**Background**

Wards want fewer staff walking rounds among infectious patients. The hospital needs a self-driving patrol and fever-screening robot. It has a screen for talking to a remote doctor, and a camera head that turns and tilts to find faces 0.5 to 0.8 m away.

**Goals**

- Patrol at 0.7 m/s, turn on the spot, and climb ramps of 1:12.
- Cross sills and dips of 8 mm.
- Run 8 hours at an average of 80 W from a 24 V supply.
- Carry 1 kg of cameras, with lenses at least 1.0 m above the floor.
- Aim them 150° to each side, 40° up and 10° down, and turn 90° within 2 s.
- Stop before stairs and obstacles.
- With power off, hold on a ramp, yet let one nurse push the robot away.
- Allow a battery change with the robot standing.

**Constraints**

- 120 robots a year.
- The existing dock has a bay 500 mm wide and two sprung contacts, 60 and 85 mm above the floor. It gives 29.4 V at up to 5 A.
- Mass at most 45 kg, for lifting by two people.
- A 60 N horizontal push at head height must not topple it. Leaning on the head must not break it.
- Indoor use, wiped daily with disinfectant. No finger may reach a drive or be trapped at the head.
- Build cost at most €8,000 each, and at most €20,000 for all tooling.
- The maker is a small robot firm with its own machine shop and assembly hall. Regional suppliers offer castings, mouldings, pressings, sheet work, printed and formed plastics, gears, springs, coatings and circuit boards.

---

## What the ward asks of the base

I design for 40 kg, or 392 N. A 1:12 ramp then takes 392 × 0.083 = 33 N, or 1.35 N m at each of two 165 mm wheels. Braking at 1.5 m/s² takes 30 N a wheel. The hardest case is the 60 N push at 1,135 mm, the middle of the head.

| Choice | Taken | Rejected, and why |
|---|---|---|
| Stance | two driven wheels on the centre line, four castors | One castor ahead and one behind, at the same 205 mm radius and trailing inward: the nearest tipping edge is 127 mm out, so it falls at 44 N |
| Wheel guidance | upright slides | A 100 mm arm pivoted 80 mm up changes the wheel's load by 0.8 N for each newton of pull |
| Outer shells | formed sheet | Injection moulds for shells of this size would use up the €20,000 |
| Tilt drive | worm | A belt needs a brake to hold the head with power off |
| Head leads | slip ring | A cable loop must wind through 340° inside a narrow neck |

## Keeping both wheels on the floor

With rigid wheels, a dip under one of them leaves the robot standing on its castors. So each hub motor hangs from a milled carriage on two 16 mm shafts, with 9.5 mm of travel down and 4 mm up.

The spring gives 5 N/mm × 12 mm = 60 N. About 5 kg of wheel unit brings the floor load to 109 N. At full droop 62 N remains, and at a friction of 0.6 that gives 37 N, enough for the 30 N of braking on the level. Down a 1:12 ramp it takes 30 + 16 = 46 N, so a safe speed for uneven ramps has to be worked out.

At an 8 mm sill, two front castors of 44 N each need 2 × 44 × 1.08 = 95 N of push. The wheels can give 0.6 × 218 = 131 N. A drive wheel that carries half the robot then needs 196 N × 0.035 m = 6.9 N m. The motor gives 4 N m rated and 10 N m peak.

A spring-applied brake of 3 N m on each wheel holds the ramp. A latching lever under the skirt releases it for pushing.

## Stairs and people

At 0.8 m/s, stopping takes 0.8²/(2 × 1.5) + 0.8 × 0.05 = 0.25 m. Two forward sensors look 30° down from the electronics deck and see the floor 295 mm beyond the front castors. The rear pair sees 70 mm beyond, so reversing is limited to 0.2 m/s, which takes about 25 mm.

Switch tapes in a hollow rubber bumper are the last resort. Their 8.5 mm profile cannot absorb a stop from full speed, so the low sonars and the depth camera must slow the robot first. Both look ahead. Behind, the tapes leave 33° free on each side of the middle and the sonars sit 308 mm up, so low sonars and a switch must be added there to sense a foot.

## A head that looks up without hitting its neck

If the tilt axis ran through the head's middle, the rear cap's lower lip would swing to 50 mm from the pan axis at 45° up, where the neck's radius is about 52 mm. With the axis 45 mm lower, the lip stays 82 mm out, about 32 mm clear of the neck. A finger needs 25 mm (ISO 13854), and a rear cap 15 mm further forward would leave only about 20 mm. The sides of the opening pass 75.5 − 65 = 10.5 mm from the neck's rim, and at 15° down its front edge comes within 67 − 65 = 2 mm of it, so a finger can be trapped at both. A wider opening would leave a gap beside the shield, so opening, neck and shield have to be worked out together. A ball-shaped shield about the axis and a strip brush close the opening under the head.

**Tilt.** With 1 kg of cameras the head weighs about 3 kg, and its mass centre lies about 60 mm off the axis, which takes 3 × 9.81 × 0.06 = 1.8 N m. The motor gives 0.13 N m × 50 × 0.35 = 2.28 N m, and I rate the axis at 2.2 N m. The worm's lead angle is 4.1°, so it holds if friction stays above 0.07. A hub that slips at 6 N m gives way to about 38 N at the lenses.

**Pan.** Reaching 60°/s in 0.1 s takes about 0.04 kg m² × 10.5 rad/s² = 0.4 N m. A 0.42 N m stepper through a 5:1 belt gives about 1 N m running. Two 6805 bearings stand 50 mm apart, and the 60 N push loads the upper one with 60 × 262.5/50 = 315 N.

## Pieces at 120 a year

| Family | Material | Process, and what it asks |
|---|---|---|
| Base shell, hatch, torso shells, top cover, lens cap | ABS, painted | formed over one-sided moulds, then routed; bodies must draw off, with rounded corners |
| Head sleeve; rear cap | ABS, painted | bent hot from one sheet, seam below; milled |
| Sensor wedges, lugs, bezels, pocket, shield | PA12 | powder printing, no tools; curved seats cost nothing |
| Chassis plate | S235, 5 mm | laser cut, tabs bent, shaft seats machined |
| Decks | aluminium 5052 | laser cut, flat; the electronics deck's shaft bores machined |
| Battery tray, brackets, equipment plate | S235, zinc plated | laser cut and bent |
| Carriages, yoke, worm bridge | aluminium 6061 | milled |
| Head cheeks | aluminium 6061, 10 mm | cut from plate, edges drilled |
| Pan housing and shaft | aluminium 6061 | turned |
| Posts | aluminium 6063 | sawn 20 × 20 profile |
| Neck cover | aluminium 1050 | spun |
| Worm; wheel; tilt shaft | C45; phosphor bronze; 42CrMo4 | turned; hobbed; turned, hardened and ground |
| Charging strips | brass, nickel plated | milled, edges broken |

I buy the hub motors with brakes, castors, ball bushes, steppers, encoders, slip ring, battery, computer, 5G router, sensors and cameras.

## Power and leads

The 24 V, 30 Ah pack holds 720 Wh, which is 9 hours at 80 W. Each contact of the stop button feeds one of two relays in series, so either contact cuts all four drives. The charging strips sit behind an ideal diode and are live only on the dock.

The harness climbs through the upper deck. The wheel leads bow to follow the slides. The head's three leads pass the slip ring and turn with the pan shaft in its 18 mm bore. Leads to the hatch and torso shells hang in loops, so they can be plugged in with the piece held off.

## Building it, and opening it again

1. Castors, guide shafts, carriages and wheels go on the chassis plate.
2. Pillars, the electronics deck with the battery tray, and the post frame follow.
3. The base shell is lowered over the frame, and its leads are plugged in through the hatch opening.
4. The equipment plate, top deck, neck cover, pan shaft and tilt drive go on. The column's electronics and the head follow.
5. Battery and hatch come next, then the torso shells.

Four screws free the hatch and two free the battery's keeper. The pack then slides out with the robot standing. A wheel comes out downward with the shells on.

## Check against the brief

| Target | Verdict |
|---|---|
| 500 mm bay, contacts at 60 and 85 mm | met: 485 mm across, strips at those heights |
| 45 kg | 40 kg estimated; to be weighed |
| 0.7 m/s, turning on the spot, 1:12 ramp | met: 0.8 m/s; 1.35 of 4 N m |
| 8 mm sills and dips | forces suffice; to be tested |
| 8 hours at 80 W | met when new: 9 hours; **missed** once the pack holds under 640 of its 720 Wh, when it must be replaced |
| Lenses at 1.0 m | met: about 1,095 mm at full downward tilt |
| 1 kg of cameras | met by torque: 1.8 of 2.2 N m |
| Aim | met: 170° each way, 45° up, 15° down; 90° in about 1.6 s |
| Stairs and obstacles | 0.25 m of 0.295 m; to be tested, as is slowing for obstacles; **missed** for low obstacles behind |
| Hold on a ramp, push by hand | brakes met: 3 against 1.35 N m; pushing effort to be tested |
| Battery change standing | met: the 150 × 76 mm pack passes the 280 × 180 mm opening |
| 60 N push | **missed**: at most 392 × 0.148/1.135 = 51 N backward, with the rear castors trailing inward; 392 × 0.164/1.135 = 57 N forward; under 60 N sideways once it leans |
| Leaning on the head | slip hub at 6 N m between the tilt's stops; the stops' strength to be worked out, and all to be tested |
| Fingers, disinfectant | **missed** at the head's opening: 10.5 of 25 mm at its sides, 2 of 25 mm at its front; 32 mm at the rear cap; **missed** at the wheels, which turn 34 mm behind a skirt 57 mm off the floor and need guards; the rest to be tested |
| Cost | not costed; formed shells, printed small parts, laser-cut plates and bought hub motors serve it, but quotes must be summed against €8,000 a robot and €20,000 of tooling |

Meeting the push backward needs at least 7 kg of ballast, which breaks the mass limit, or rear castors at least 26 mm further back, whose wheels could then swing about 30 mm beyond the bumper. So the base must grow longer and squarer, since the brief limits only its width, with all castors nearer its corners, a bumper that covers their swing, and the drop sensors moved out by as much. Each tipping edge needs 60 × 1.135/392 = 0.174 m, plus what the lean takes; that, the fit in the 500 mm bay and the wheels' droop at a ramp's foot have to be worked out, and the change costs weight and turning room.

Two more trade-offs follow from the base. The springs let the robot rock sideways by 2.5 to 4.5° from a push of 13 to 19 N, until a wheel meets its buffer. They let it lean backward too, and leaning moves the mass centre toward the tipping edge, so it topples below the 51 N. A castor that trails outward reaches 250 mm from the centre, 8 mm beyond the bumper at floor level.

The model below still has the round base, the unguarded wheels, the gap in low sensing behind and the narrow opening under the head. Please release none of these for the wards: as drawn, the robot can fall on someone or catch a foot, and its head and wheels can catch a finger.

design.py (build123d, millimetres) builds the pieces and their assembly, and ends with product, the parts list, where each made piece names the folder of its shop programs. Its other words: bodies: what moves as one, the first standing still; joins: how the copies of a body hold; joints: a tree, each at 0 in the pose drawn; stops: copies that meet at the end of a range; couples: gears, screws, belts and cables; rolls: how it runs on the floor; springs: their two ends; cables: drawn only; order: each copy with the way it comes from, and how far; show: about six seconds of the product at work; along: threaded on before the wire is fixed; bends: pressed aside as the other moves; yearly: how many are made in a year; spec: the ratings, loads, sizes and flows of such a product; drives: what moves each axis; tools: tool points with their payload. Part 1 of 5:

FILE: design.py
"""Hospital patrol and screening robot: a two-wheel base, a column with a screen, and a pan-tilt camera head.
The screen looks toward -y; the robot travels, scans and films toward +y. Bearings round the z axis count from -y toward +x."""

import functools
import math

from build123d import *


LOW = (Align.CENTER, Align.CENTER, Align.MIN)
HIGH = (Align.CENTER, Align.CENTER, Align.MAX)
SIDES = (-1, 1)
CLEAR = {3: 3.4, 4: 4.5, 5: 5.5, 6: 6.6, 8: 9, 10: 10.5}  # clearance holes
PITCH = {3: 0.5, 4: 0.7, 5: 0.8, 6: 1, 8: 1.25, 10: 1.5}
CLINCH_HOLE = 5.4  # M4 clinch nut
GLUE = 0.1  # bond line
SEAM = 0.5  # gap between two shells
LEAD_IN = 0.5

# ---- Bell
BELL_LINE = [(235.5, 35), (227.5, 215), (158.2, 353), (156, 385)]  # radius and height of its corners
BELL_BLENDS = [290, -30]  # belly, and the hollow under the column
BELL_WALL = 3.2
BELL_TOP, SKIRT_Z, TONGUE_Z = 358, 57, 45
TONGUE_W, TONGUE_ROOT_W = 106, 136
BELL_SCREW_BEARINGS = (-67, 67, -113, 113)  # the far pair
SKIRT_SCREW_Z, SHOULDER_SCREW_Z = 114, 339
BUMPER_Z, BUMPER_H, BUMPER_T, BUMPER_WALL, BUMPER_EDGE = 85, 35, 8.5, 2, 4
BUMPER_SCREW_BEARING, BUMPER_START, BUMPER_SINK = 30, 32, (7, 3)  # the middle of its round ends, where the hollow profile begins, and the screws' counterbore
WINDOW_W, WINDOW_H, WINDOW_Z, WINDOW_R = 122, 60, 188, 6
PANEL_Y, PANEL_T, PANEL_W, PANEL_H = -200, 3, 146, 72
PANEL_SCREWS = [(s * 67, t * 25) for s in SIDES for t in SIDES]
STOP_AT, POWER_AT, MAIN_AT, JACK_AT, SERVICE_AT = (-39, -7), (31, 10), (46, -17), (0, -16), (-42, 19)
STOP_HOLE, POWER_HOLE, MAIN_HOLE, JACK_HOLE, SERVICE_HOLE = 16.2, 19.2, (19.2, 12.9), 8.2, 12.2
PORT_Z, PORT_W, PORT_R = 121, 29, 9
STRIP_Z, STRIP_L, STRIP_H, STRIP_BACK_Y, STRIP_FACE_R = (60, 85), 82, 8, -221, 235
STRIP_SCREW_X, STRIP_THREAD, STRIP_PLAY = (-12, 12), 8.5, 0.7
STRIP_EDGE = 0.4  # broken, for hands and for the dock's contacts
TERMINAL_X, TERMINAL_SLEEVE = -27, (8, 4.3, 4)  # the cable lug is clamped on a brass sleeve that stands 1 proud of the insulator
INSULATOR_W, INSULATOR_Z, INSULATOR_BACK_Y = 104, (50, 97), -218
SONAR_Z, SONAR_BEARINGS = 308, (-40, 0, 40, 180)  # the last looks out for table tops and bed rails
LOW_SONAR_Z, LOW_SONAR_BEARINGS = 135, (132, 228, 180)  # level, for feet, trolleys and glass doors; the last is on the hatch
SONAR_W, SONAR_H, SONAR_PITCH, SONAR_D, SONAR_HOLE = 46, 23, 21, 14, 17
EYE_BEARINGS, EYE_HOLE = (-20, 20), 9
TAPE_SPLIT, TAPE_GAP, BUMPER_LEAD_BEARINGS = 90, 1, (94, -36, 36)  # one switch tape feels ahead and two behind, each with its lead; in degrees
HATCH_W, HATCH_Z, HATCH_CORNER = 280, (110, 290), 12  # for the battery, the fuses and the plugs
HATCH_SCREW_BEARINGS, HATCH_SCREW_Z, LUG, LUG_BOSS = (153, 207), (122, 278), (24, 42, 9), 12
HATCH_VENTS = [(s * 70, z) for s in SIDES for z in (130, 215)]  # as x and z; it is screwed down through them to be trimmed
LIDAR_SLOT_Z, LIDAR_SLOT_H, LIDAR_SLOT_W, DROP_HOLE = 250, 20, 250, 18  # in the hatch

# ---- Column and chest
TORSO_R, TORSO_CORNER, TORSO_Z = 158, 12, (BELL_TOP + SEAM, 877)
TORSO_WALL = 2.8
FLAT_Y = -125
FLAT_W = 2 * math.sqrt(TORSO_R**2 - FLAT_Y**2)
SCREEN_LEAN, SCREEN_TOP = 25.5, (-90, 891)  # y and z of the glass's upper edge
GLASS_W, GLASS_H, GLASS_T, GLASS_R, TAPE_T = 232, 222, 2, 19, 1
PICTURE_W, PICTURE_H, PICTURE_DOWN = 189, 129, 126  # active area, and its middle below the glass's upper edge
DISPLAY_W, DISPLAY_H, DISPLAY_T, DISPLAY_PLAY = 203, 143, 9, 1.5
TOOLING_HOLES = [(s * 80, z) for s in SIDES for z in (700, 860)]  # under the glass, as x and z
HOOD_W, HOOD_Z, HOOD_ROOT_Z = 249, 706, 651  # width and height of its widest jaw line, and where it leaves the column
CHIN_W, CHIN_Z = 220, 676  # its lower edge
HOOD_BLENDS = [12, 30, 120, 16, 8, 30, 30]  # along the face, from the foot up
TORSO_SCREW_BEARINGS, TORSO_SCREW_Z = (-60, 60, -120, 120), (391, 636, 853)  # the far pair
FLANK_Z, FLANK_D = (436, 808), 58
POD_W, POD_Z, POD_Y, POD_CORNER, POD_EDGE, POD_DRAFT = 218, (528, 782), 176, 22, 10, 3
DEPTH_EYE_Y, DEPTH_EYE_Z, DEPTH_EYE_X, DEPTH_DOWN = 160, 735, (-25, 0, 25), 35  # the depth camera's face, which looks down at the floor ahead
DEPTH_WINDOW, DEPTH_WINDOW_Z, PANE_T, PANE_LAP = (112, 48, 10), 718, 2.5, 6
COVER_Z, COVER_WALL, COVER_EDGE = (TORSO_Z[1] + SEAM, 884), 2.7, 5
COLLAR_R, COLLAR_TOP, COLLAR_BLEND = 54.5, 892, 5
MIC_Y, MIC_X, MIC_HOLE = 112, (-45, -15, 15, 45), 3

# ---- Neck and head
NECK_R, NECK_TOP_R, NECK_FLARE_Z, NECK_TOP, NECK_T = 50, 65, (981, 1036), 1051, 1.5
TILT_Z, TILT_RANGE, DOME_R, DOME_WALL = 1090, (-15, 45), 76, 2.4
DOME_SIDE, DOME_SILL = 45, 17  # the dome's two windows: from its middle, and under the tilt axis, which is 2.5 short of the head's floor
HEAD_W, HEAD_H, HEAD_CORNER, HEAD_Z, HEAD_WALL = 250, 134, 56, 1135, 2.5
CAP_T, CAP_RIM, CAP_RECESS, CAP_EDGE, CAP_SPIGOT, CAP_FLOOR = 7, 10, 1.5, 4, 6, 2.5
THROAT_W, NOTCH_TOP, BRUSH_Z, BRUSH_END_Y = 151, 1085, 1072, -20  # the opening for the neck under the head, and the brush that shuts it
SLEEVE_PLAY, SLEEVE_FLANGE, SLEEVE_SPIGOT, SLEEVE_SCREWS = 0.3, (13, 3), (2.7, 4.7, 5), [(s * 40, t * 58) for s in SIDES for t in SIDES]
VENT_Y, VENT_L, VENT_H = 16, 82, 8
LENS_CAP_WALL, LENS_CAP_EDGE, LENS_CAP_DRAFT = 2.0, 22, 3
HEAD_FACE_Y, HEAD_SEAM_Y, HEAD_LENS_Y = -142, 96, 148 + LENS_CAP_WALL  # the first leaves a finger 32 between the rear cap and the neck
LENS_CAP_SCREWS = [(s * 22, t * 38) for s in SIDES for t in SIDES]
LENS_X, LENS_HOLE = 58, 36
CAP_BACK_Y, CAP_FLOOR_Y = HEAD_FACE_Y + CAP_T + CAP_SPIGOT, HEAD_FACE_Y + CAP_RECESS + CAP_FLOOR

# ---- Behind the fittings, all
PILOT, INSERT_HOLE, INSERT_DEPTH = 2.3, {3: 4, 4: 5}, 7.5  # for 2.9 tapping screws; for M3 and M4 heat-set inserts
CAP_POCKET = (104, 116, 12)
GRILLE_DEPTH, GRILLE_SCREWS = 10.5, [(s * 16, t * 16) for s in SIDES for t in SIDES]  # the hole pattern of a 40 mm fan and loudspeaker
SONAR_DEPTH = 7

# ---- Chassis and running gear, all
CHASSIS_Z, CHASSIS_T, CHASSIS_R, CHASSIS_REAR_Y = 70, 5, 219, -198
CHASSIS_TOP = CHASSIS_Z + CHASSIS_T
TAB_W, TAB_OVER = 18, 9  # the tabs that carry the bell, and how far they rise past their screws
TRACK, TYRE_D, TYRE_W, HUB_D = 350, 165, 45, 128
AXLE_D, AXLE_FLATS, AXLE_END_X, AXLE_Z = 15, 12, 91, TYRE_D / 2
BRAKE, LEVER_AT, LEVER_L, LEVER_THROW = (87, 20), (42, -32), 110, 12  # the hand release: its pivot as y and z from the axle
RELEASE_SWITCH, RELEASE_SWITCH_AT, RELEASE_PLUNGER = (20, 10, 6.4), (60, -23.5), (2.4, 6)  # over the lever; its plunger's diameter, and place from its middle
WHEEL_WELL, BRAKE_WELL, CAP_WELL = (51, 171, 17), (130, 148), (54, 52)  # the last two: inner edge and length; a wheel drops out through them, and the release switch rises into the brake's
CASTOR_AT, CASTOR_D, CASTOR_TRAIL, CASTOR_PAD_R = ((118, -168), (91, 184)), 50, 20, 18  # rear and front; the forks swivel 5 clear of the skirt
SLIDE_X, GUIDE_Y, GUIDE_D, GUIDE_THREAD, BALL_BUSH = 111, 48, 16, (8, 20), (28, 70)  # each wheel slides upright, so that its pull doesn't change its load
GUIDE_SEAT, GUIDE_PLAY, GUIDE_WASHER = 3, 0.02, (21, 8.4, 4)  # each shaft, g6, stands in a seat in the chassis and ends in a bore in the deck, both H7
CARRIAGE, CARRIAGE_Z, BUSH_PLAY = (36, 132, 73.5), AXLE_Z + AXLE_FLATS / 2, 0.04
CARRIAGE_TOP = CARRIAGE_Z + CARRIAGE[2]
CLAMP_L, CLAMP_H, CLAMP_GAP, CLAMP_SCREWS, CLAMP_THREAD = 44, 25, 0.3, (10, 15), 14
CLAMP_Z = CARRIAGE_Z - CLAMP_GAP - CLAMP_H
BUFFER_D, BUFFER_BORE, BUFFER_T, BUMP_TUBE_D, BUMP_TUBE_GRIP = 28, 15.7, 4, 22, 0.5
BUMP, DROOP = 4, CARRIAGE_Z - CHASSIS_TOP - BUFFER_T
SPRING_D, SPRING_WIRE, SPRING_COILS, SPRING_FREE, SPRING_SEAT = 24, 2.5, 8, 82, 40  # 5 N/mm and 60 N, which with the wheel's weight gives 110 N on the floor; the castors carry the rest
SPRING_CAP_D, SPRING_CAP_T, SPRING_SPIGOT, SPRING_PILOT = 26, 3, (18.4, 10), 8
BATTERY, BATTERY_Z, BATTERY_SOCKET_AT = (150, 220, 76), 114, (50, 52)
TRAY_T, TRAY_FLANGE_X, TRAY_L, TRAY_SCREWS = 1.5, 96, 170, (89, 70)
KEEPER, KEEPER_Z, PAD = (204, 24, 3), 146, (90, 20, 10)
DROP_AT, DROP_DOWN = (((168, -118), 25), ((102, 166), 154)), 30  # rear and front: place and bearing; they see the floor 70 and 295 mm beyond the castors
WEDGE, WEDGE_Y, WEDGE_SCREWS, DROP_SCREW_X = (44, 16), (-12, 6), [(-9, -6), (9, -6)], 18

# ---- Frame, all
PILLAR_AT, PILLAR_D = (92, 107), 20
SHELF_Z, SHELF_T, SHELF_R, SHELF_REAR_Y, LIDAR_Y, LIDAR_SCREWS = 195, 3, 200, -125, 162, 20  # the electronics deck
SHELF_TOP = SHELF_Z + SHELF_T
GUIDE_Z = CHASSIS_TOP - GUIDE_SEAT
GUIDE_L = SHELF_TOP - GUIDE_Z
SPRING_Z = (CARRIAGE_TOP - SPRING_SEAT, SHELF_Z - SPRING_CAP_T)
GROMMET_HOLE, SHELF_GROMMET, WHEEL_LEAD_D, BATTERY_LEAD_D = 20, (BATTERY_SOCKET_AT[0], 150), 8, 4.5
DECK_Z, DECK_T, DECK_R, TOP_DECK_Z, TOP_DECK_R, TOP_DECK_Y = 355, 5, 152, 864, 146, (-86, 126)
DECK_TOP, TOP_DECK_TOP = DECK_Z + DECK_T, TOP_DECK_Z + DECK_T
POST, POST_SLOT, POST_LIP, POST_DEEP, POST_BORE, POST_STANDOFF = 20, 5.2, 1.8, 6.3, 4.2, 12  # 20 x 20 profile, slot 5
POST_PEG, FAR_SCREW_Z = 4.2, (*TORSO_SCREW_Z[:2], 840)  # the holes in the slots' floors that set the height of each stud and screw
POST_R = TORSO_R - TORSO_WALL - 0.1 - POST_STANDOFF - POST / 2
BRACKET_W, BRACKET_T, BRACKET_SCREW_R, BRACKET_OVER, SHIM = 16, 1.5, (131, 143), 8, (9, 4.3, 0.8)
PLATE_Y, PLATE_T, PLATE_Z, PLATE_SCREW_Z = 78, 3, (385, 780), (400, 768)
EYE_BRACKET_W, EYE_BRACKET_Z, EYE_BRACKET_LEG, EYE_BRACKET_SCREWS, DEPTH_SCREW_X = 60, 692, (22, 10), [(-11, 700), (11, 700)], 22.5
STAY_W, STAY_Z, STAY_SCREWS = 48, (751, 772), [(-8, 758), (8, 758)]
COVER_BOSSES, COVER_BOSS_D = [(-80, -50), (80, -50), (-78, 98), (78, 98)], 14
EAR_T, BOARD_T, BOARD_LIFT = 3, 1.6, 8
UNITS = {  # bought boxes: width, length and height of the case, and the screws in their two ears
    "Wheel driver": ((132, 96, 31), [(s * 71, t * 36) for s in SIDES for t in SIDES]),
    "Computer": ((156, 156, 48), [(s * 83, t * 60) for s in SIDES for t in SIDES]),
    "Network switch": ((96, 56, 24), [(-53, 0), (53, 0)]),
    "Amplifier": ((50, 44, 18), [(-30, 0), (30, 0)]),
    "Router": ((110, 100, 32), [(s * 60, t * 36) for s in SIDES for t in SIDES]),
    "Converter": ((72, 72, 32), [(-41, 0), (41, 0)]),
    "Video server": ((110, 70, 26), [(-60, 0), (60, 0)])}
ON_PLATE = {"Computer": (-1, 0, 498), "Network switch": (-1, 0, 630), "Amplifier": (-1, 50, 686), "Router": (1, 0, 628), "Converter": (1, 0, 480)}  # face, x, z
DRIVER_AT = (0, -70)
BOARDS = {"Power board": ((180, 104), (0, 43)), "Base board": ((66, 110), (155, 0)), "Head board": ((90, 70), (-44, 716))}  # size, and place on deck or plate
BOARD_CORNER, BOARD_EDGE = 3, 4.5  # the second from the edges to the screws
FUSE_AT, FUSE_PEG = (45, 40), 2.4  # the main fuse's holder
BOARD_SOCKETS = {  # from the board's middle; sockets that carry different things differ in kind or in their number of pins
    "Power board": {"battery": (64, 38), "drive": (-64, 38), "head": (-76, 8), "stop": (-60, -44), "strips": (-16, -44), "jack": (10, -44), "main": (24, -44), "column": (44, -44),
                    "button": (66, -44), "link": (78, -6)},
    "Base board": {"link": (-27, -8), "driver": (-27, 20), "host": (-27, 38), "drop 1": (27, 10), "drop 2": (27, -1), "drop 3": (27, 32), "drop 4": (27, 21),
                   "tape 1": (27, -14), "tape 2": (27, -35), "tape 3": (27, -25), "near bus": (0, -49), "far bus": (0, 49), "left release": (-15, 49), "right release": (15, 49)},
    "Head board": {"pan": (-29, 29), "pan encoder": (-11, 29), "tilt": (7, 29), "tilt encoder": (25, 29), "motors": (-29, -29), "supply": (-17, -29), "host": (20, -29)}}
UNIT_SOCKETS = {"Wheel driver": ("left", "supply", "bus", "right"), "Network switch": ("supply", "router", "computer", "head"), "Amplifier": ("left", "input", "right"),
                "Computer": ("supply", "head board", "network", "display", "depth", "microphones", "sound", "service", "base", "lidar"),
                "Router": ("1", "2", "3", "network", "supply", "4", "5", "6"), "Converter": ("switch", "fan", "router", "input", "head board", "computer"),
                "Video server": ("thermal", "network", "colour")}
SOCKET = (9, 8, 6)

# ---- Pan axis, all
PAN_BEARING, PAN_SPAN, PAN_BORE, PAN_RING = (25, 37, 7), 50, 18, (28.5, 33.5)  # 6805; the diameters that touch one ring only
HOUSING_D, HOUSING_FLANGE, HOUSING_LIP = 46, (82, 10), 2
HOUSING_H = PAN_SPAN + PAN_BEARING[2]
NECK_Z, NECK_HOLE, NECK_BEND, NECK_CIRCLE = TOP_DECK_TOP + HOUSING_FLANGE[1], HOUSING_D + 0.6, 5, 70
HOUSING_BEARINGS = (45, 135, 225, 315)
NECK_SCREWS = [(NECK_CIRCLE / 2 * s, 0) for s in SIDES] + [(0, NECK_CIRCLE / 2 * s) for s in SIDES]
SHAFT_Z, SHAFT_FLANGE, SHAFT_PILOT, SHAFT_RELIEF, SHAFT_FLAT = (810, 1000), (48, 8), (24, 3), (22.8, 3), (824, 860, 11.5)
COLLAR_D, COLLAR_Z, STOP_PIN_Z, STOP_R = 46, (844, 863), 856.5, 52
STOP_PIN, STOP_POST_D, STOP_BUFFER_D = (6, 40, 14), 6, 10  # the pin's diameter, length and inner end; it meets the buffer 171 degrees to each side
PAN_MAGNET, PAN_MAGNET_Z, PAN_READER_X, PAN_READER_SCREW_Y, PAN_READER_DROP = (56, 40, 6), 844.5, 63, 10, 12  # the encoder's ring on the collar, and its reader under the deck
SLIP_RING, SLIP_FLANGE, SLIP_CIRCLE, SLIP_STUB = (22, 35), (44, 2.5), 35, (14, 12)
SPACER_GUIDE, SPACER_END = 32.5, 2
HEAD_LEADS = {"tilt": (3, (0, 0.7)), "encoder": (3, (-4, -2.5)), "network": (4, (3, -3.5))}  # diameter, and place in the shaft's bore
BELT_PITCH, BELT_W, BELT_TEETH, PULLEY_TEETH, BELT_Z, PULLEY_Z = 2, 10, 140, (80, 16), 837.5, (820, 825)  # GT2, 5 to 1
PULLEY_R = [n * BELT_PITCH / (2 * math.pi) for n in PULLEY_TEETH]
BELT_SPAN = 100.0
for _ in range(20):
    BELT_LEAN = math.asin((PULLEY_R[0] - PULLEY_R[1]) / BELT_SPAN)
    BELT_SPAN = (BELT_TEETH * BELT_PITCH - PULLEY_R[0] * (math.pi + 2 * BELT_LEAN) - PULLEY_R[1] * (math.pi - 2 * BELT_LEAN)) / (2 * math.cos(BELT_LEAN))
PAN_MOTOR, TILT_MOTOR = (42.3, 40, 31, 24), (35, 34, 26, 22)  # NEMA 17 and 14: side, length, screw pitch, shaft
MOTOR_PLATE, MOTOR_PLATE_T, MOTOR_POSTS, MOTOR_POST_L, MOTOR_SLIDE = (78, 72), 3, (31, 23), 40, (6, 2)  # the last: how far it slides in and out
MOTOR_PLATE_Z = TOP_DECK_Z - MOTOR_POST_L - MOTOR_PLATE_T

# ---- Tilt axis and head frame, all
YOKE_W, YOKE_GAP, YOKE_Y, YOKE_BASE, YOKE_STEP_Z, YOKE_TOP, YOKE_SCREWS = 60, 44, (-18, 18, 40), 8, 1051, 1106, (11, 14)
YOKE_LEAD_HOLE, YOKE_LEAD_Z = PAN_BORE, 1035  # it takes the same bush as the pan shaft
YOKE_WALL_X = (YOKE_W + YOKE_GAP) / 4
STEP_SCREW_Y, BRIDGE_SCREW_Y, ENCODER_SCREWS = (24, 35), (-13, 13), [(-9, TILT_Z - 15), (9, TILT_Z - 15)]
MODULE, WHEEL_TEETH, WORM_D, BACKLASH = 1, 50, 14, 0.2  # 50 to 1; the lead angle of 4 degrees locks itself
WORM_Y, WORM_LEAD = (MODULE * WHEEL_TEETH + WORM_D) / 2, math.pi * MODULE
LEAD_ANGLE = math.degrees(math.atan(MODULE / WORM_D))
WHEEL_FACE, SLIP_HUB, SLIP_SEAT, SLIP_NUT_L = 10, (25, 11, 12), 12, 8  # the slip hub's flange: diameter and length, and its nose's length
HUB_SET_X = (WHEEL_FACE + SLIP_HUB[1]) / 2
MOTOR_SHELF_T, BRIDGE_T, BRIDGE_Y, BRIDGE_SLOT, RETAINER_T, RETAINER_SCREW_X = 5, 6, (-38, 44), (15, 22.5), 3, 13
BRIDGE_TOP = YOKE_TOP + BRIDGE_T
WORM_Z = YOKE_STEP_Z + MOTOR_SHELF_T + 1
WORM_HUB, WORM_BORE, WORM_NECK_D, WORM_THREAD, WORM_SET_Z = (14, 13), (5, 17), 11, (22, 44), 6
WORM_CHAMFER = (WORM_D - WORM_NECK_D) / 2 + MODULE  # 45 degrees to below the root, so that the thread ends blunt on both sides
WORM_BEARING, WORM_RING = (5, 16, 5), (7.4, 13)  # 625
WORM_JOURNAL_Z = BRIDGE_TOP - WORM_BEARING[2] - WORM_Z
WORM_L, WORM_STUD_L = WORM_JOURNAL_Z + WORM_BEARING[2] + 7.5, 9  # M5 at its end
DOME_SCREWS = [(-17, 0), (17, 0)]
TILT_BEARING, TILT_FLANGE, TILT_PRESS, SEAT_LEAD_IN = (8, 16, 5), (18, 1.1), 0.015, 0.3  # F688
CHEEK_X, CHEEK_T, CHEEK_BOSS_R, CHEEK_H, CHEEK_SCREW_Z, CHEEK_TAIL = 47, 10, 12, 74, 30, 6
CHEEK_MIDDLE = CHEEK_X + CHEEK_T / 2
TILT_SHAFT_L, TILT_SPACER_D, END_FLOAT, TILT_FLAT = 2 * (CHEEK_X + CHEEK_T), 10.5, 0.15, (3.2, 7)  # the flats: from the axis, and their length
TILT_FLATS_X = [HUB_SET_X, -CHEEK_MIDDLE, CHEEK_MIDDLE]
STOP_ROD_Y, STOP_ROD_D, STOP_SLEEVE = -35, 8, (12, 64, 0.3)  # between the cheeks' tails; its sleeve meets the bridge or the yoke's back just past each end of the tilt
BULKHEAD_Y, BULKHEAD_T, TIE_AT, TIE_D, CAMERA_SCREWS, CAMERA_LEAD_X = HEAD_SEAM_Y - SLEEVE_FLANGE[1] - 4, 4, (95, 32), 8, 16, 71
SERVER_RISE = 10
BULKHEAD_FACE = BULKHEAD_Y + BULKHEAD_T


# ======== Helpers

def sin(degrees):
    return math.sin(math.radians(degrees))


def cos(degrees):
    return math.cos(math.radians(degrees))


def tan(degrees):
    return math.tan(math.radians(degrees))


def radial(bearing, r, z, rise=0):
    """A plane at radius r and height z that looks outward, and upward by rise; its x axis is level."""
    out = Vector(sin(bearing), -cos(bearing), 0)
    return Plane(out * r + Vector(0, 0, z), (cos(bearing), sin(bearing), 0), out * cos(rise) + Vector(0, 0, sin(rise)))


def across(y, z=0.0):
    """A plane at that y and z which looks toward -y, with x to the right and z up."""
    return Plane((0, y, z), (1, 0, 0), (0, -1, 0))


def facing(side, y, x=0.0, z=0.0):
    """Its z axis looks toward -y or +y, and its y axis up."""
    return Plane((x, y, z), (-side, 0, 0), (0, side, 0)).location


def inset(line, depth):
    """The corners of a rising profile (radius, height), moved inward by depth."""
    ways = [(Vector(b) - Vector(a)).normalized() for a, b in zip(line, line[1:])]
    normals = [Vector(-w.Y, w.X) for w in ways]
    pairs = zip([normals[0], *normals], [*normals, normals[-1]])
    return [tuple(Vector(p) + (a + b) * (depth / (1 + a.dot(b))))[:2] for p, (a, b) in zip(line, pairs)]


def turned(profile, blends=None):
    """A solid of revolution about z, from a closed profile (radius, height); blends: {corner's index: radius}."""
    with BuildPart() as solid:
        with BuildSketch(Plane.XZ) as section:
            with BuildLine():
                Polyline(*profile, close=True)
            make_face()
            for index, radius in (blends or {}).items():
                fillet(section.vertices().sort_by_distance(profile[index])[0], radius)
        revolve(axis=Axis.Z)
    return solid.part


def bell_cone(z, depth=0.0):
    """Radius and lean of the bell's straight stretch at height z."""
    (r0, z0), (r1, z1) = BELL_LINE[:2] if z < BELL_LINE[1][1] else BELL_LINE[1:3]
    lean = math.degrees(math.atan2(r0 - r1, z1 - z0))
    return r0 - (z - z0) * tan(lean) - depth / cos(lean), lean


def on_bell(bearing, z, depth=0.0):
    """The plane that touches the bell's skin there, or lies depth under it."""
    r, lean = bell_cone(z)
    return radial(bearing, r, z, lean).offset(-depth)


def screen_plane(depth=0.0):
    """The glass's front face, or a plane depth behind it; its origin is the middle of the glass's upper edge."""
    return Plane((0, *SCREEN_TOP), (1, 0, 0), (0, -cos(SCREEN_LEAN), sin(SCREEN_LEAN))).offset(-depth)


def hood_y(z):
    """The hood's face, on which the screen is taped."""
    return SCREEN_TOP[0] + (GLASS_T + TAPE_T) / cos(SCREEN_LEAN) - (SCREEN_TOP[1] - z) * tan(SCREEN_LEAN)


def hood_corner(z):
    """Where the hood's flank would meet its face: on the column's circle at the top, HOOD_W apart at the jaw."""
    top = math.sqrt(TORSO_R**2 - hood_y(TORSO_Z[1]) ** 2)
    return HOOD_W / 2 + (top - HOOD_W / 2) * (z - HOOD_Z) / (TORSO_Z[1] - HOOD_Z), hood_y(z), z


def flank_radius(x, y, z):
    """The front shell's flank is an arc from the parting line to that corner."""
    return TORSO_R if z < HOOD_ROOT_Z - 30 else ((TORSO_R - x) ** 2 + y**2) / (2 * (TORSO_R - x))


def chest_seat():
    """The hood's flank at its screw: bearing of its normal, reach from the post, and lean."""
    post = radial(TORSO_SCREW_BEARINGS[1], POST_R, 0).origin
    radii = [flank_radius(*hood_corner(TORSO_SCREW_Z[2] + k)) for k in (-1, 0, 1)]
    reach = [r - math.hypot(post.X - TORSO_R + r, post.Y) for r in radii]
    return math.degrees(math.atan2(post.X - TORSO_R + radii[1], -post.Y)), reach[1], math.degrees(math.atan2(reach[0] - reach[2], 2))


def on_chest(side):
    bearing, reach, lean = chest_seat()
    return Plane(Pos(radial(side * TORSO_SCREW_BEARINGS[1], POST_R, 0).origin) * radial(side * bearing, reach, TORSO_SCREW_Z[2], lean).location)


def bent(line, thickness, radius):
    """The section of a bent sheet whose middle runs along line; radius is inside the bends."""
    lefts = [(Vector(b) - Vector(a)).cross(Vector(c) - Vector(b)).Z > 0 for a, b, c in zip(line, line[1:], line[2:])]
    left, right = inset(line, thickness / 2), inset(line, -thickness / 2)
    with BuildSketch() as section:
        with BuildLine():
            FilletPolyline(*left, radius=[radius + thickness * (not turn) for turn in lefts])
            FilletPolyline(*right, radius=[radius + thickness * turn for turn in lefts])
            Line(left[0], right[0])
            Line(left[-1], right[-1])
        make_face()
    return section.sketch


def grid(x, y, at=(0, 0)):
    """Four points, x and y to each side of at."""
    return [(at[0] + s * x, at[1] + t * y) for s in SIDES for t in SIDES]


def ring(r, bearings):
    return [(r * sin(b), -r * cos(b)) for b in bearings]


def head_outline(less=0.0):
    """The head's section, or what lies less inside it."""
    with BuildSketch() as outline:
        RectangleRounded(HEAD_W - 2 * less, HEAD_H - 2 * less, HEAD_CORNER - less)
    return outline.sketch


# ======== Skin: each body is the solid within the skin, or depth under it

@functools.cache
def bell_body(depth=0.0):
    line = inset(BELL_LINE, depth)
    return turned([(0, line[0][1]), *line, (0, line[-1][1])], {k + 2: abs(blend - depth) for k, blend in enumerate(BELL_BLENDS)})


def front_section(corner, less=0.0):
    """Points on the flank and on the rounded corner of the front shell's right half, level with that corner of its face; less comes off both radii."""
    x, y, z = corner
    flank, rounding, hub = flank_radius(x, y, z) - less, TORSO_CORNER - less, TORSO_R - flank_radius(x, y, z)
    sweep = math.degrees(math.asin((-y - rounding) / (flank - rounding)))
    round_x = hub + (flank - rounding) * cos(sweep)
    side = [(Vector(hub + flank * cos(a), -flank * sin(a), z), a) for a in (sweep * k / 8 for k in range(9))]
    edge = [(Vector(round_x + rounding * cos(a), y + rounding * (1 - sin(a)), z), a) for a in (sweep + (90 - sweep) * k / 4 for k in range(1, 5))]
    return side + edge


@functools.cache
def front_body(depth=0.0, past=5.0):
    """Column and hood, lofted through level sections; it runs on by past beyond the parting plane."""
    foot_y, top_z = 0.6 - TORSO_R, COVER_Z[1] + 6
    corners = [(FLAT_W / 2, foot_y, BELL_TOP - 25 - past), (FLAT_W / 2, foot_y, BELL_TOP + 4), (FLAT_W / 2, FLAT_Y - 10, BELL_TOP + 28),
               (FLAT_W / 2, FLAT_Y, BELL_TOP + 90), (FLAT_W / 2, FLAT_Y, HOOD_ROOT_Z), (CHIN_W / 2, hood_y(CHIN_Z), CHIN_Z),
               hood_corner(HOOD_Z), hood_corner(top_z), (*hood_corner(top_z)[:2], top_z + 20 + past)]
    with BuildLine() as face_edge:
        FilletPolyline(*corners, radius=HOOD_BLENDS)
    path = face_edge.wire()
    stations, run = [], 0
    for edge in path.order_edges():
        count = 4 if edge.geom_type == GeomType.CIRCLE else max(2, round(edge.length / 22))
        stations += [(run + edge.length * (1 - cos(180 * k / count) if count > 4 else 2 * k / count) / 2) / path.length for k in range(count)]
        run += edge.length
    wires = []
    for t in [*stations, 1]:
        if (path @ t).Z < HOOD_ROOT_Z - 100:  # the column's flank is upright
            right = [p for p, _ in front_section(tuple(path @ t + (path % t).rotate(Axis.X, -90) * depth), depth)]
        else:
            before, here, after = (front_section(tuple(path @ min(t + step, 1))) for step in (-2e-4, 0, 2e-4))
            right = [p - Vector(sin(a), cos(a), 0).cross(q - o).normalized() * depth for (o, _), (p, a), (q, _) in zip(before, here, after)]
        left = [Vector(-p.X, p.Y, p.Z) for p in right]
        behind = Vector(past * tan(5), past, 0)
        back = [right[0], right[0] + behind, left[0] + Vector(-behind.X, past, 0), left[0]]
        curve = lambda points: Edge.make_spline(points, parameters=list(range(len(points))))
        wires.append(Wire([curve(right[8::-1]), *(Edge.make_line(p, q) for p, q in zip(back, back[1:])), curve(left[:9]), curve(left[8:]),
                           Edge.make_line(left[-1], right[-1]), curve(right[:7:-1])]))
    return Solid.make_loft(wires)


@functools.cache
def back_body(depth=0.0, past=5.0):
    """The column's far half with its pod."""
    r, tall = TORSO_R - depth, POD_Z[1] - POD_Z[0]
    with BuildPart() as pod:
        with BuildSketch(across(POD_Y - depth, sum(POD_Z) / 2)):
            RectangleRounded(POD_W - 2 * depth, tall - 2 * depth, POD_CORNER - depth)
        extrude(amount=POD_Y - 80, taper=-POD_DRAFT)
        fillet(pod.faces().sort_by(Axis.Y)[-1].edges(), POD_EDGE - depth)
    with BuildPart() as body:
        with BuildSketch(Plane.XY.offset(TORSO_Z[0] - 25 - past)):
            with BuildLine():
                ThreePointArc((r, 0), (0, r), (-r, 0))
                Polyline((-r, 0), (-r - past * tan(5), -past), (r + past * tan(5), -past), (r, 0))
            make_face()
        extrude(amount=TORSO_Z[1] - TORSO_Z[0] + 50 + 2 * past)
        add(pod.part)
        root = [e for e in body.edges() if POD_Z[0] - 20 < e.center().Z < POD_Z[1] + 20 and e.center().Y > 20 and abs(math.hypot((e @ 0.5).X, (e @ 0.5).Y) - r) < 0.01]
        fillet(root, 5 + depth)
    return body.part


@functools.cache
def cover_body(depth=0.0, past=6.0):
    """The chest's top with the collar round the neck."""
    top, foot = COVER_Z[1] - depth, COVER_Z[0] - past
    with BuildPart() as body:
        with Locations((0, 0, foot)):
            Cone(TORSO_R - depth + past * tan(3), TORSO_R - depth - (top - COVER_Z[0]) * tan(3), top - foot, align=LOW, rotation=(0, 0, -90))
        split(bisect_by=screen_plane(GLASS_T + TAPE_T + depth), keep=Keep.BOTTOM)
        fillet([e for e in body.edges() if e.bounding_box().size.Z > 3], TORSO_CORNER - depth)
        fillet(body.faces().sort_by(Axis.Z)[-1].edges(), COVER_EDGE - depth)
        with Locations((0, 0, top)):
            Cone(COLLAR_R - depth + (COLLAR_TOP - top) * tan(3), COLLAR_R - depth - past * tan(3), COLLAR_TOP + past - top, align=LOW)
        fillet(body.edges().filter_by(GeomType.CIRCLE).filter_by(lambda e: abs(e.radius - COLLAR_R) < 6 and abs(e.center().Z - top) < 0.01), COLLAR_BLEND + depth)
    return body.part


@functools.cache
def lens_cap_body(depth=0.0, past=6.0):
    with BuildPart() as body:
        with BuildSketch(across(HEAD_SEAM_Y - past, HEAD_Z)):
            add(head_outline(depth - past * tan(LENS_CAP_DRAFT)))
        extrude(amount=HEAD_LENS_Y - depth - HEAD_SEAM_Y + past, dir=(0, 1, 0), taper=LENS_CAP_DRAFT)
        fillet(body.faces().sort_by(Axis.Y)[-1].edges(), LENS_CAP_EDGE - depth)
    return body.part


# ======== Shells and their fittings

def tongue_outline():
    """The skirt drops under the charging strips; as x and z."""
    half = [(TONGUE_W / 2, TONGUE_Z), (TONGUE_ROOT_W / 2, SKIRT_Z), (TONGUE_ROOT_W / 2 + 20, SKIRT_Z), (TONGUE_ROOT_W / 2 + 20, SKIRT_Z + 10)]
    with BuildSketch() as outline:
        Polygon(*half, *[(-x, z) for x, z in half[::-1]], align=None)
        fillet([v for v in outline.vertices() if abs(abs(v.X) - TONGUE_ROOT_W / 2) < 0.1], 8)
    return outline.sketch


def bell_windows():
    """For the button panel, the dock sensor and the strips; as x and z."""
    with BuildSketch() as windows:
        with Locations((0, WINDOW_Z)):
            RectangleRounded(WINDOW_W, WINDOW_H, WINDOW_R)
        with Locations((0, PORT_Z)):
            RectangleRounded(PORT_W, PORT_W, PORT_R)
        with Locations(*[(0, z) for z in STRIP_Z]):
            RectangleRounded(STRIP_L + 2 * STRIP_PLAY, STRIP_H + 2 * STRIP_PLAY, 2.2)
    return windows.sketch


def hatch_outline(less=0.0):
    """As x and z."""
    with BuildSketch() as outline:
        with Locations((0, sum(HATCH_Z) / 2)):
            RectangleRounded(HATCH_W - 2 * less, HATCH_Z[1] - HATCH_Z[0] - 2 * less, HATCH_CORNER - less)
    return outline.sketch


def make_bell_shell():
    with BuildPart() as shell:
        add(bell_body())
        add(bell_body(BELL_WALL), mode=Mode.SUBTRACT)
        with BuildSketch(Plane.XY.offset(SKIRT_Z)):
            Circle(250)
        room = extrude(amount=BELL_TOP - SKIRT_Z, mode=Mode.PRIVATE)
        add(room + extrude(across(-190) * tongue_outline(), amount=55, dir=(0, -1, 0), mode=Mode.PRIVATE), mode=Mode.INTERSECT)
        extrude(across(-190) * bell_windows(), amount=60, dir=(0, -1, 0), mode=Mode.SUBTRACT)
        extrude(across(250) * hatch_outline(), amount=150, dir=(0, -1, 0), mode=Mode.SUBTRACT)
        for place, d in bell_holes():
            with Locations(place):
                Cylinder(d / 2, 16, mode=Mode.SUBTRACT)
    return shell.part


def sonar_holes(bearings, z):
    return [(on_bell(b, z).location * Pos(s * SONAR_PITCH / 2, 0), SONAR_HOLE) for b in bearings for s in SIDES]


def bumper_seats():
    return [on_bell(s * BUMPER_SCREW_BEARING, BUMPER_Z).location for s in SIDES]


def bell_holes():
    sonars = sonar_holes(SONAR_BEARINGS, SONAR_Z) + sonar_holes(LOW_SONAR_BEARINGS[:2], LOW_SONAR_Z)
    eyes = [(on_bell(b, SONAR_Z).location, EYE_HOLE) for b in EYE_BEARINGS]
    bumper = [(on_bell(b, BUMPER_Z).location, 5) for b in BUMPER_LEAD_BEARINGS] + [(seat, CLEAR[3]) for seat in bumper_seats()]
    return sonars + eyes + bumper + [(on_bell(b, z).location, CLEAR[4]) for b in BELL_SCREW_BEARINGS for z in (SKIRT_SCREW_Z, SHOULDER_SCREW_Z)]


def hatch_seats():
    return [on_bell(b, z).location for z in HATCH_SCREW_Z for b in HATCH_SCREW_BEARINGS]


def hatch_holes():
    return sonar_holes(LOW_SONAR_BEARINGS[2:], LOW_SONAR_Z) + [(seat, CLEAR[4]) for seat in hatch_seats()]


def drop_beams():
    """In front of the two forward drop sensors, looking as they do."""
    return [wedge * wedge_face() * Pos(0, 0, 2 * DROP_HOLE) for wedge in wedge_places()[2:]]


def make_hatch():
    """Flush in the bell's far side."""
    with BuildPart() as hatch:
        add(bell_body())
        add(bell_body(BELL_WALL), mode=Mode.SUBTRACT)
        extrude(across(250) * hatch_outline(SEAM), amount=150, dir=(0, -1, 0), mode=Mode.INTERSECT)
        with BuildSketch(across(250)):
            with Locations((0, LIDAR_SLOT_Z)):
                SlotOverall(LIDAR_SLOT_W, LIDAR_SLOT_H)
            with Locations(*HATCH_VENTS):
                Circle(CLEAR[4] / 2)
        extrude(amount=130, mode=Mode.SUBTRACT)
        for place, d in hatch_holes():
            with Locations(place):
                Cylinder(d / 2, 16, mode=Mode.SUBTRACT)
        with Locations(*drop_beams()):
            Cylinder(DROP_HOLE / 2, 3 * DROP_HOLE, mode=Mode.SUBTRACT)
    return hatch.part


def make_hatch_lug(z, way):
    """Bonded inside the bell, below (-1) or above (1) the opening; the hatch lies on its boss."""
    home, (width, length, thick) = on_bell(0, z).location.inverse(), LUG
    with BuildPart() as boss:
        Cylinder(LUG_BOSS / 2, BELL_WALL + thick, align=HIGH)
        add(home * bell_body(BELL_WALL), mode=Mode.INTERSECT)
    with BuildPart() as lug:
        with BuildSketch():
            with Locations((0, way * (length / 2 - 8))):
                RectangleRounded(width, length, 4)
        extrude(amount=-BELL_WALL - thick)
        add(home * bell_body(BELL_WALL + GLUE), mode=Mode.INTERSECT)
        add(boss.part)
        Cylinder(INSERT_HOLE[4] / 2, BELL_WALL + INSERT_DEPTH, align=HIGH, mode=Mode.SUBTRACT)
    return lug.part


def make_lower_lug():
    return make_hatch_lug(HATCH_SCREW_Z[0], -1)


def make_upper_lug():
    return make_hatch_lug(HATCH_SCREW_Z[1], 1)


def torso_seats(front):
    """Where the screws bear on the front or the back shell."""
    if front:
        return [radial(b, TORSO_R, z).location for b in TORSO_SCREW_BEARINGS[:2] for z in TORSO_SCREW_Z[:2]] + [on_chest(s).location for s in SIDES]
    return [radial(b, TORSO_R, z).location for b in TORSO_SCREW_BEARINGS[2:] for z in FAR_SCREW_Z]


def display_window():
    """The hood's window, as seen along y."""
    middle = screen_plane(GLASS_T + TAPE_T + TORSO_WALL / 2).from_local_coords((0, -PICTURE_DOWN, 0))
    with BuildSketch(across(middle.Y, middle.Z)) as window:
        RectangleRounded(DISPLAY_W + 2 * DISPLAY_PLAY, (DISPLAY_H + 2 * DISPLAY_PLAY + TORSO_WALL * tan(SCREEN_LEAN)) * cos(SCREEN_LEAN), 3.5)
    return window.sketch.faces()[0]


def flank_openings():
    return [radial(90 * s, TORSO_R, z).location for s in SIDES for z in FLANK_Z]


def make_front_shell():
    window = display_window()
    with BuildPart() as shell:
        add(front_body())
        with Locations((0, -SEAM / 2, TORSO_Z[0])):
            Box(400, 250, TORSO_Z[1] - TORSO_Z[0], align=(Align.CENTER, Align.MAX, Align.MIN), mode=Mode.INTERSECT)
        add(front_body(TORSO_WALL, 10), mode=Mode.SUBTRACT)
        extrude(window, amount=45, both=True, mode=Mode.SUBTRACT)
        with Locations(*[facing(-1, hood_y(z), x, z) for x, z in TOOLING_HOLES]):
            Cylinder(CLEAR[4] / 2, 16, mode=Mode.SUBTRACT)
        with Locations(*flank_openings()):
            Cylinder(FLANK_D / 2, 24, mode=Mode.SUBTRACT)
        with Locations(*torso_seats(front=True)):
            Cylinder(CLEAR[4] / 2, 16, mode=Mode.SUBTRACT)
    return shell.part


def make_back_shell():
    with BuildPart() as shell:
        add(back_body())
        with Locations((0, SEAM / 2, TORSO_Z[0])):
            Box(400, 250, TORSO_Z[1] - TORSO_Z[0], align=(Align.CENTER, Align.MIN, Align.MIN), mode=Mode.INTERSECT)
        add(back_body(TORSO_WALL, 10), mode=Mode.SUBTRACT)
        with BuildSketch(across(POD_Y + 1, DEPTH_WINDOW_Z)):
            RectangleRounded(*DEPTH_WINDOW)
        extrude(amount=8, mode=Mode.SUBTRACT)
        with Locations(*flank_openings()):
            Cylinder(FLANK_D / 2, 24, mode=Mode.SUBTRACT)
        with Locations(*torso_seats(front=False)):
            Cylinder(CLEAR[4] / 2, 16, mode=Mode.SUBTRACT)
    return shell.part


def make_depth_pane():
    """Bonded inside the pod."""
    width, height, corner = DEPTH_WINDOW
    with BuildPart() as pane:
        with BuildSketch():
            RectangleRounded(width + 2 * PANE_LAP, height + 2 * PANE_LAP, corner)
        extrude(amount=PANE_T)
    return pane.part


def make_top_cover():
    with BuildPart() as cover:
        add(cover_body())
        with Locations((0, 0, COVER_Z[0])):
            Box(400, 400, COLLAR_TOP - COVER_Z[0], align=LOW, mode=Mode.INTERSECT)
        add(cover_body(COVER_WALL, 10), mode=Mode.SUBTRACT)
        with Locations(*[(x, MIC_Y, COVER_Z[1]) for x in MIC_X]):
            Cylinder(MIC_HOLE / 2, 10, mode=Mode.SUBTRACT)
    return cover.part


def make_lens_cap():
    with BuildPart() as cap:
        add(lens_cap_body())
        split(bisect_by=across(HEAD_SEAM_Y + SEAM), keep=Keep.BOTTOM)
        add(lens_cap_body(LENS_CAP_WALL, 10), mode=Mode.SUBTRACT)
        with BuildSketch(across(HEAD_LENS_Y + 1, HEAD_Z)):
            with Locations(*[(s * LENS_X, 0) for s in SIDES]):
                Circle(LENS_HOLE / 2)
            with Locations(*LENS_CAP_SCREWS):
                Circle(CLEAR[3] / 2)
        extrude(amount=6, mode=Mode.SUBTRACT)
    return cap.part


def make_head_sleeve():
    """One sheet, bent hot over a form, with its seam underneath. It slides on from the lens side, onto the cap's spigot."""
    start = HEAD_FACE_Y + CAP_T + SEAM
    with BuildPart() as sleeve:
        with BuildSketch(across(start, HEAD_Z)):
            add(head_outline())
            add(head_outline(HEAD_WALL), mode=Mode.SUBTRACT)
            Rectangle(SEAM, HEAD_H, align=(Align.CENTER, Align.MAX), mode=Mode.SUBTRACT)
        extrude(amount=start - HEAD_SEAM_Y)
        with BuildSketch(Plane.XY.offset(HEAD_Z - HEAD_H)):  # throat
            with Locations((0, HEAD_FACE_Y / 2)):
                SlotCenterToCenter(-HEAD_FACE_Y, THROAT_W, rotation=90)
        extrude(amount=HEAD_H, mode=Mode.SUBTRACT)
        with BuildSketch(Plane((0, VENT_Y, HEAD_Z), (0, 1, 0), (1, 0, 0))):
            SlotOverall(VENT_L, VENT_H)
        extrude(amount=HEAD_W, both=True, mode=Mode.SUBTRACT)
    return sleeve.part


def make_sleeve_ring():
    """Bonded in the sleeve's end, which it holds in shape, and screwed to the bulkhead."""
    outer, inner, long = SLEEVE_SPIGOT
    with BuildPart() as hoop:
        with BuildSketch(across(HEAD_SEAM_Y, HEAD_Z)):
            add(head_outline(HEAD_WALL + GLUE))
            add(head_outline(SLEEVE_FLANGE[0]), mode=Mode.SUBTRACT)
            with Locations(*SLEEVE_SCREWS):
                Circle(CLEAR[3] / 2, mode=Mode.SUBTRACT)
        extrude(amount=SLEEVE_FLANGE[1])
        with BuildSketch(across(HEAD_SEAM_Y, HEAD_Z)):  # spigot for the lens cap
            add(head_outline(outer))
            add(head_outline(inner), mode=Mode.SUBTRACT)
        extrude(amount=-long)
    return hoop.part

def on_bumper(bearing):
    """An upright section through the bumper: x points out of the bell's skin, and y up along it."""
    skin = on_bell(bearing, BUMPER_Z)
    return Plane(skin.origin, skin.z_dir, -skin.x_dir)


def bumper_section(less=0.0):
    """The profile's outside, or its hollow."""
    with BuildSketch() as section:
        with Locations((GLUE, 0)):
            Rectangle(BUMPER_T - less, BUMPER_H - 3 * less, align=(Align.MIN, Align.CENTER))
        fillet(section.vertices().group_by(Axis.X)[-1], BUMPER_EDGE - less)
    return section.sketch


def make_bumper_end():
    """Shuts the profile, and is screwed to the bell; z points outward, and the profile lies toward +x."""
    home, reach = on_bell(0, BUMPER_Z).location.inverse(), BUMPER_START - BUMPER_SCREW_BEARING
    with BuildPart() as band:
        revolve(on_bumper(-reach - 5) * Pos(-GLUE, 0) * bumper_section(), axis=Axis.Z, revolution_arc=2 * reach + 4.95)
    with BuildPart() as end:
        with BuildSketch():
            Circle(BUMPER_H / 2 - GLUE)
            Rectangle(BUMPER_H, BUMPER_H - 2 * GLUE, align=(Align.MIN, Align.CENTER))
        extrude(amount=2 * BUMPER_T, both=True)
        add(home * band.part, mode=Mode.INTERSECT)
        with Locations((0, 0, BUMPER_T)):
            CounterBoreHole(CLEAR[3] / 2, BUMPER_SINK[0] / 2, BUMPER_SINK[1])
    return end.part


CAP_INSERTS = {4: grid(*TIE_AT), 3: [(x, SERVER_RISE + z) for x, z in UNITS["Video server"][1]]}  # for the tie rods and the video server


def cap_notch():
    with BuildSketch() as notch:
        with Locations((0, NOTCH_TOP - HEAD_Z)):
            RectangleRounded(THROAT_W + 1, 50, 4.5, align=(Align.CENTER, Align.MAX))
    return notch.sketch


def make_head_cap():
    with BuildPart() as cap:
        with BuildSketch(across(HEAD_FACE_Y, HEAD_Z)):
            add(head_outline())
        extrude(amount=-CAP_T)
        fillet(cap.faces().sort_by(Axis.Y)[0].edges(), CAP_EDGE)
        with BuildSketch(across(HEAD_FACE_Y + CAP_T, HEAD_Z)):  # spigot for the sleeve
            add(head_outline(HEAD_WALL + SLEEVE_PLAY))
        extrude(amount=-CAP_SPIGOT)
        with BuildSketch(across(HEAD_FACE_Y, HEAD_Z)):  # the face lies in from its rim
            add(head_outline(CAP_RIM))
        extrude(amount=-CAP_RECESS, mode=Mode.SUBTRACT)
        with BuildSketch(across(CAP_BACK_Y, HEAD_Z)):  # air behind the video server, and room for a finger between cap and neck
            RectangleRounded(*CAP_POCKET)
            add(cap_notch())
        extrude(amount=CAP_BACK_Y - CAP_FLOOR_Y, mode=Mode.SUBTRACT)
        with BuildSketch(across(CAP_BACK_Y, HEAD_Z)):
            for size, places in CAP_INSERTS.items():
                with Locations(*places):
                    Circle(INSERT_HOLE[size] / 2)
        extrude(amount=INSERT_DEPTH, mode=Mode.SUBTRACT)
    return cap.part


def make_vent_strip():
    """Stands in the sleeve's slot, flush outside, with its flange bonded inside."""
    with BuildPart() as vent:
        with BuildSketch():
            SlotOverall(VENT_L - 2 * GLUE - 0.2, VENT_H - 2 * GLUE - 0.2)
        extrude(amount=-HEAD_WALL - GLUE)
        with BuildSketch(Plane.XY.offset(-HEAD_WALL - GLUE)):
            SlotOverall(VENT_L + 8, VENT_H + 8)
        extrude(amount=-1.5)
        with BuildSketch():
            with GridLocations(12, 0, 6, 1):
                SlotOverall(9, 3)
        extrude(amount=-6, mode=Mode.SUBTRACT)
    return vent.part


def neck_line():
    """The neck cover's inside, from its floor up."""
    return inset([(0, NECK_Z), (NECK_R, NECK_Z), (NECK_R, NECK_FLARE_Z[0]), (NECK_TOP_R, NECK_FLARE_Z[1]), (NECK_TOP_R, NECK_TOP)], NECK_T)


def make_neck_cover():
    middle = inset(neck_line(), -NECK_T / 2)
    with BuildPart() as neck:
        revolve(Plane.XZ * bent([(NECK_HOLE / 2, middle[0][1]), *middle[1:]], NECK_T, NECK_BEND), axis=Axis.Z)
        with Locations(*[(x, y, NECK_Z) for x, y in NECK_SCREWS]):
            Cylinder(CLEAR[3] / 2, 8, mode=Mode.SUBTRACT)
    return neck.part


def dome_window():
    """As y and z from the tilt axis: a V that lies above the head's floor at both ends of the tilt, so that the floor only ever passes over the closed ball."""
    with BuildSketch() as window:
        Circle(DOME_R + 1)
        for tilt in TILT_RANGE:
            with Locations(Rot(0, 0, tilt) * Pos(0, -DOME_SILL)):
                Rectangle(3 * DOME_R, DOME_R, align=(Align.CENTER, Align.MAX), mode=Mode.SUBTRACT)
        fillet(window.vertices().sort_by(Axis.Y)[0], DOME_SILL)
    return window.sketch


def make_dome_shield():
    """A ball about the tilt axis; its foot shows as the collar under the head."""
    with BuildPart() as dome:
        with Locations((0, 0, TILT_Z)):
            Sphere(DOME_R)
            Sphere(DOME_R - DOME_WALL, mode=Mode.SUBTRACT)
        split(bisect_by=Plane.XY.offset(NECK_TOP + 1), keep=Keep.TOP)
        for side in SIDES:  # open for the cheeks and the network lead
            extrude(Plane((side * DOME_SIDE, 0, TILT_Z), (0, 1, 0), (1, 0, 0)) * dome_window(), amount=DOME_R, dir=(side, 0, 0), mode=Mode.SUBTRACT)
        with Locations(*[(x, y, BRIDGE_TOP) for x, y in DOME_SCREWS]):  # legs
            Cylinder(5.2, TILT_Z + math.sqrt((DOME_R - 0.4) ** 2 - (abs(DOME_SCREWS[0][0]) + 5.2) ** 2) - BRIDGE_TOP + 0.1, align=LOW)
            Cylinder(CLEAR[3] / 2, 10, mode=Mode.SUBTRACT)
        with Locations(*[(x, y, BRIDGE_TOP + 3) for x, y in DOME_SCREWS]):
            Cylinder(3.5, DOME_R, align=LOW, mode=Mode.SUBTRACT)
    return dome.part


def make_flank_grille():
    """Flush in the two torso shells, across their seam; z points outward and y up."""
    axis = Location((0, 0, -TORSO_R), (90, 0, 0))
    with BuildPart() as flange:
        Cylinder(FLANK_D / 2 + 5, GRILLE_DEPTH, align=HIGH)
        with Locations(axis):
            Cylinder(TORSO_R - TORSO_WALL - GLUE, 100, mode=Mode.INTERSECT)
    with BuildPart() as grille:
        Cylinder(FLANK_D / 2 - 0.2, GRILLE_DEPTH, align=HIGH)
        with Locations(axis):
            Cylinder(TORSO_R - 0.1, 100, mode=Mode.INTERSECT)
        add(flange.part)
        Cylinder(FLANK_D / 2 - 6, 3.2, align=HIGH, mode=Mode.SUBTRACT)
        with Locations((0, 0, -4.8)):
            Cylinder(18.5, GRILLE_DEPTH, align=HIGH, mode=Mode.SUBTRACT)
        with BuildSketch():
            with Locations(*[p for p in HexLocations(2.6, 9, 9).local_locations if p.position.length < 17]):
                Circle(1.6)
        extrude(amount=-6, mode=Mode.SUBTRACT)
        with Locations(*[(x, y, -GRILLE_DEPTH) for x, y in GRILLE_SCREWS]):
            Cylinder(PILOT / 2, 6.5, align=LOW, mode=Mode.SUBTRACT)
    return grille.part


def make_bezel(z):
    """An oval on the bell at that height, with two sleeves that pass through it."""
    home = on_bell(0, z).location.inverse()
    with BuildPart() as bezel:
        with BuildSketch():
            Ellipse(SONAR_W / 2, SONAR_H / 2)
            SlotCenterToCenter(SONAR_PITCH, SONAR_HOLE + 3)
        extrude(amount=5, both=True)
        add(home * bell_body(-1.4), mode=Mode.INTERSECT)
        add(home * bell_body(-GLUE), mode=Mode.SUBTRACT)
        with Locations(*[(s * SONAR_PITCH / 2, 0, 0.25) for s in SIDES]):
            Cylinder(SONAR_HOLE / 2 - 0.15, SONAR_DEPTH + 0.25, align=HIGH)
            Cylinder(SONAR_D / 2 + 0.15, 30, mode=Mode.SUBTRACT)
    return bezel.part


def make_sonar_bezel():
    return make_bezel(SONAR_Z)


def make_low_sonar_bezel():
    return make_bezel(LOW_SONAR_Z)


def make_button_pocket():
    """Lines the bell's window; its flange is bonded inside the bell."""
    with BuildPart() as flange:
        with BuildSketch(across(PANEL_Y, WINDOW_Z)):
            RectangleRounded(WINDOW_W + 20, WINDOW_H + 16, WINDOW_R + 6)
        extrude(amount=40)
        add(bell_body(BELL_WALL + 2.2), mode=Mode.SUBTRACT)
    with BuildPart() as pocket:
        with BuildSketch(across(PANEL_Y, WINDOW_Z)):
            RectangleRounded(WINDOW_W + 5, WINDOW_H + 5, WINDOW_R + 2.5)
            with Locations(*PANEL_SCREWS):
                Circle(3.6)
            with Locations(*[(x * 0.96, z) for x, z in PANEL_SCREWS]):
                Rectangle(5, 4)
        extrude(amount=40)
        add(flange.part)
        add(bell_body(BELL_WALL + GLUE), mode=Mode.INTERSECT)
        with BuildSketch(across(PANEL_Y, WINDOW_Z)):
            RectangleRounded(WINDOW_W, WINDOW_H, WINDOW_R)
        extrude(amount=40, mode=Mode.SUBTRACT)
        with BuildSketch(across(PANEL_Y, WINDOW_Z)):
            with Locations(*PANEL_SCREWS):
                Circle(PILOT / 2)
        extrude(amount=7.2, mode=Mode.SUBTRACT)
    return pocket.part


def make_button_panel():
    with BuildPart() as panel:
        with BuildSketch():
            RectangleRounded(PANEL_W, PANEL_H, 4)
            for at, d in ((STOP_AT, STOP_HOLE), (POWER_AT, POWER_HOLE), (JACK_AT, JACK_HOLE), (SERVICE_AT, SERVICE_HOLE), *((p, CLEAR[3]) for p in PANEL_SCREWS)):
                with Locations(at):
                    Circle(d / 2, mode=Mode.SUBTRACT)
            with Locations(MAIN_AT):
                Rectangle(*MAIN_HOLE, mode=Mode.SUBTRACT)
        extrude(amount=PANEL_T)
    return panel.part


def make_strip_insulator():
    """Bonded inside the bell's tongue."""
    with BuildPart() as block:
        with BuildSketch(across(INSULATOR_BACK_Y, sum(INSULATOR_Z) / 2)):
            RectangleRounded(INSULATOR_W, INSULATOR_Z[1] - INSULATOR_Z[0], 5)
        extrude(amount=20)
        add(bell_body(BELL_WALL + GLUE), mode=Mode.INTERSECT)
        with BuildSketch(across(STRIP_BACK_Y)):
            with Locations(*[(0, z) for z in STRIP_Z]):
                Rectangle(STRIP_L + 0.6, STRIP_H + 0.6)
            with Locations((0, sum(STRIP_Z) / 2)):
                RectangleRounded(STRIP_L + 8, 9, 3)
        extrude(amount=20, mode=Mode.SUBTRACT)
        with BuildSketch(across(INSULATOR_BACK_Y)):
            with Locations(*[(x, z) for x in STRIP_SCREW_X for z in STRIP_Z]):
                Circle(CLEAR[4] / 2)
            with Locations(*[(TERMINAL_X, z) for z in STRIP_Z]):
                Circle(TERMINAL_SLEEVE[0] / 2 + 0.25)
        extrude(amount=5, mode=Mode.SUBTRACT)
    return block.part


def strip_outline():
    with BuildSketch() as outline:
        Circle(STRIP_FACE_R)
        with Locations((0, STRIP_BACK_Y)):
            Rectangle(STRIP_L, 30, align=(Align.CENTER, Align.MAX), mode=Mode.INTERSECT)
        fillet(outline.vertices().group_by(Axis.Y)[0], 1.5)
    return outline.sketch


def make_charging_strip():
    """Two screws hold it to the insulator; a third clamps lug and sleeve to it, with no plastic in the stack."""
    with BuildPart() as strip:
        extrude(strip_outline(), amount=STRIP_H / 2, both=True)
        chamfer(strip.faces().filter_by(Axis.Z).edges(), STRIP_EDGE)
        with BuildSketch(across(STRIP_BACK_Y)):  # M4
            with Locations(*[(x, 0) for x in (*STRIP_SCREW_X, TERMINAL_X)]):
                Circle(2)
        extrude(amount=STRIP_THREAD, mode=Mode.SUBTRACT)
    return strip.part


def glass_outline(less=0.0, top=0.0):
    with BuildSketch() as outline:
        with Locations((0, -top)):
            Rectangle(GLASS_W - 2 * less, GLASS_H - less - top, align=(Align.CENTER, Align.MAX))
        fillet(outline.vertices().group_by(Axis.Y)[0], GLASS_R - less)
        fillet(outline.vertices().group_by(Axis.Y)[-1], 3)
    return outline.sketch


def make_screen_tape():
    """Double-sided foam frame behind the glass."""
    with BuildPart() as tape:
        with BuildSketch():
            add(glass_outline(less=3, top=17))
            with Locations((0, -PICTURE_DOWN)):
                RectangleRounded(DISPLAY_W + 4, DISPLAY_H + 8, 3, mode=Mode.SUBTRACT)
        extrude(amount=TAPE_T)
    return tape.part


# ======== Chassis and running gear, all

def tab_line():
    """The middle of a chassis tab, as radius and height; its edges touch the bell."""
    depth = BELL_WALL + TAB_W**2 / (8 * CHASSIS_R) + 0.02 + CHASSIS_T / 2
    return [(CHASSIS_R - 8, CHASSIS_Z + CHASSIS_T / 2), *((bell_cone(z, depth)[0], z) for z in (CHASSIS_Z + CHASSIS_T / 2, SKIRT_SCREW_Z + TAB_OVER))]
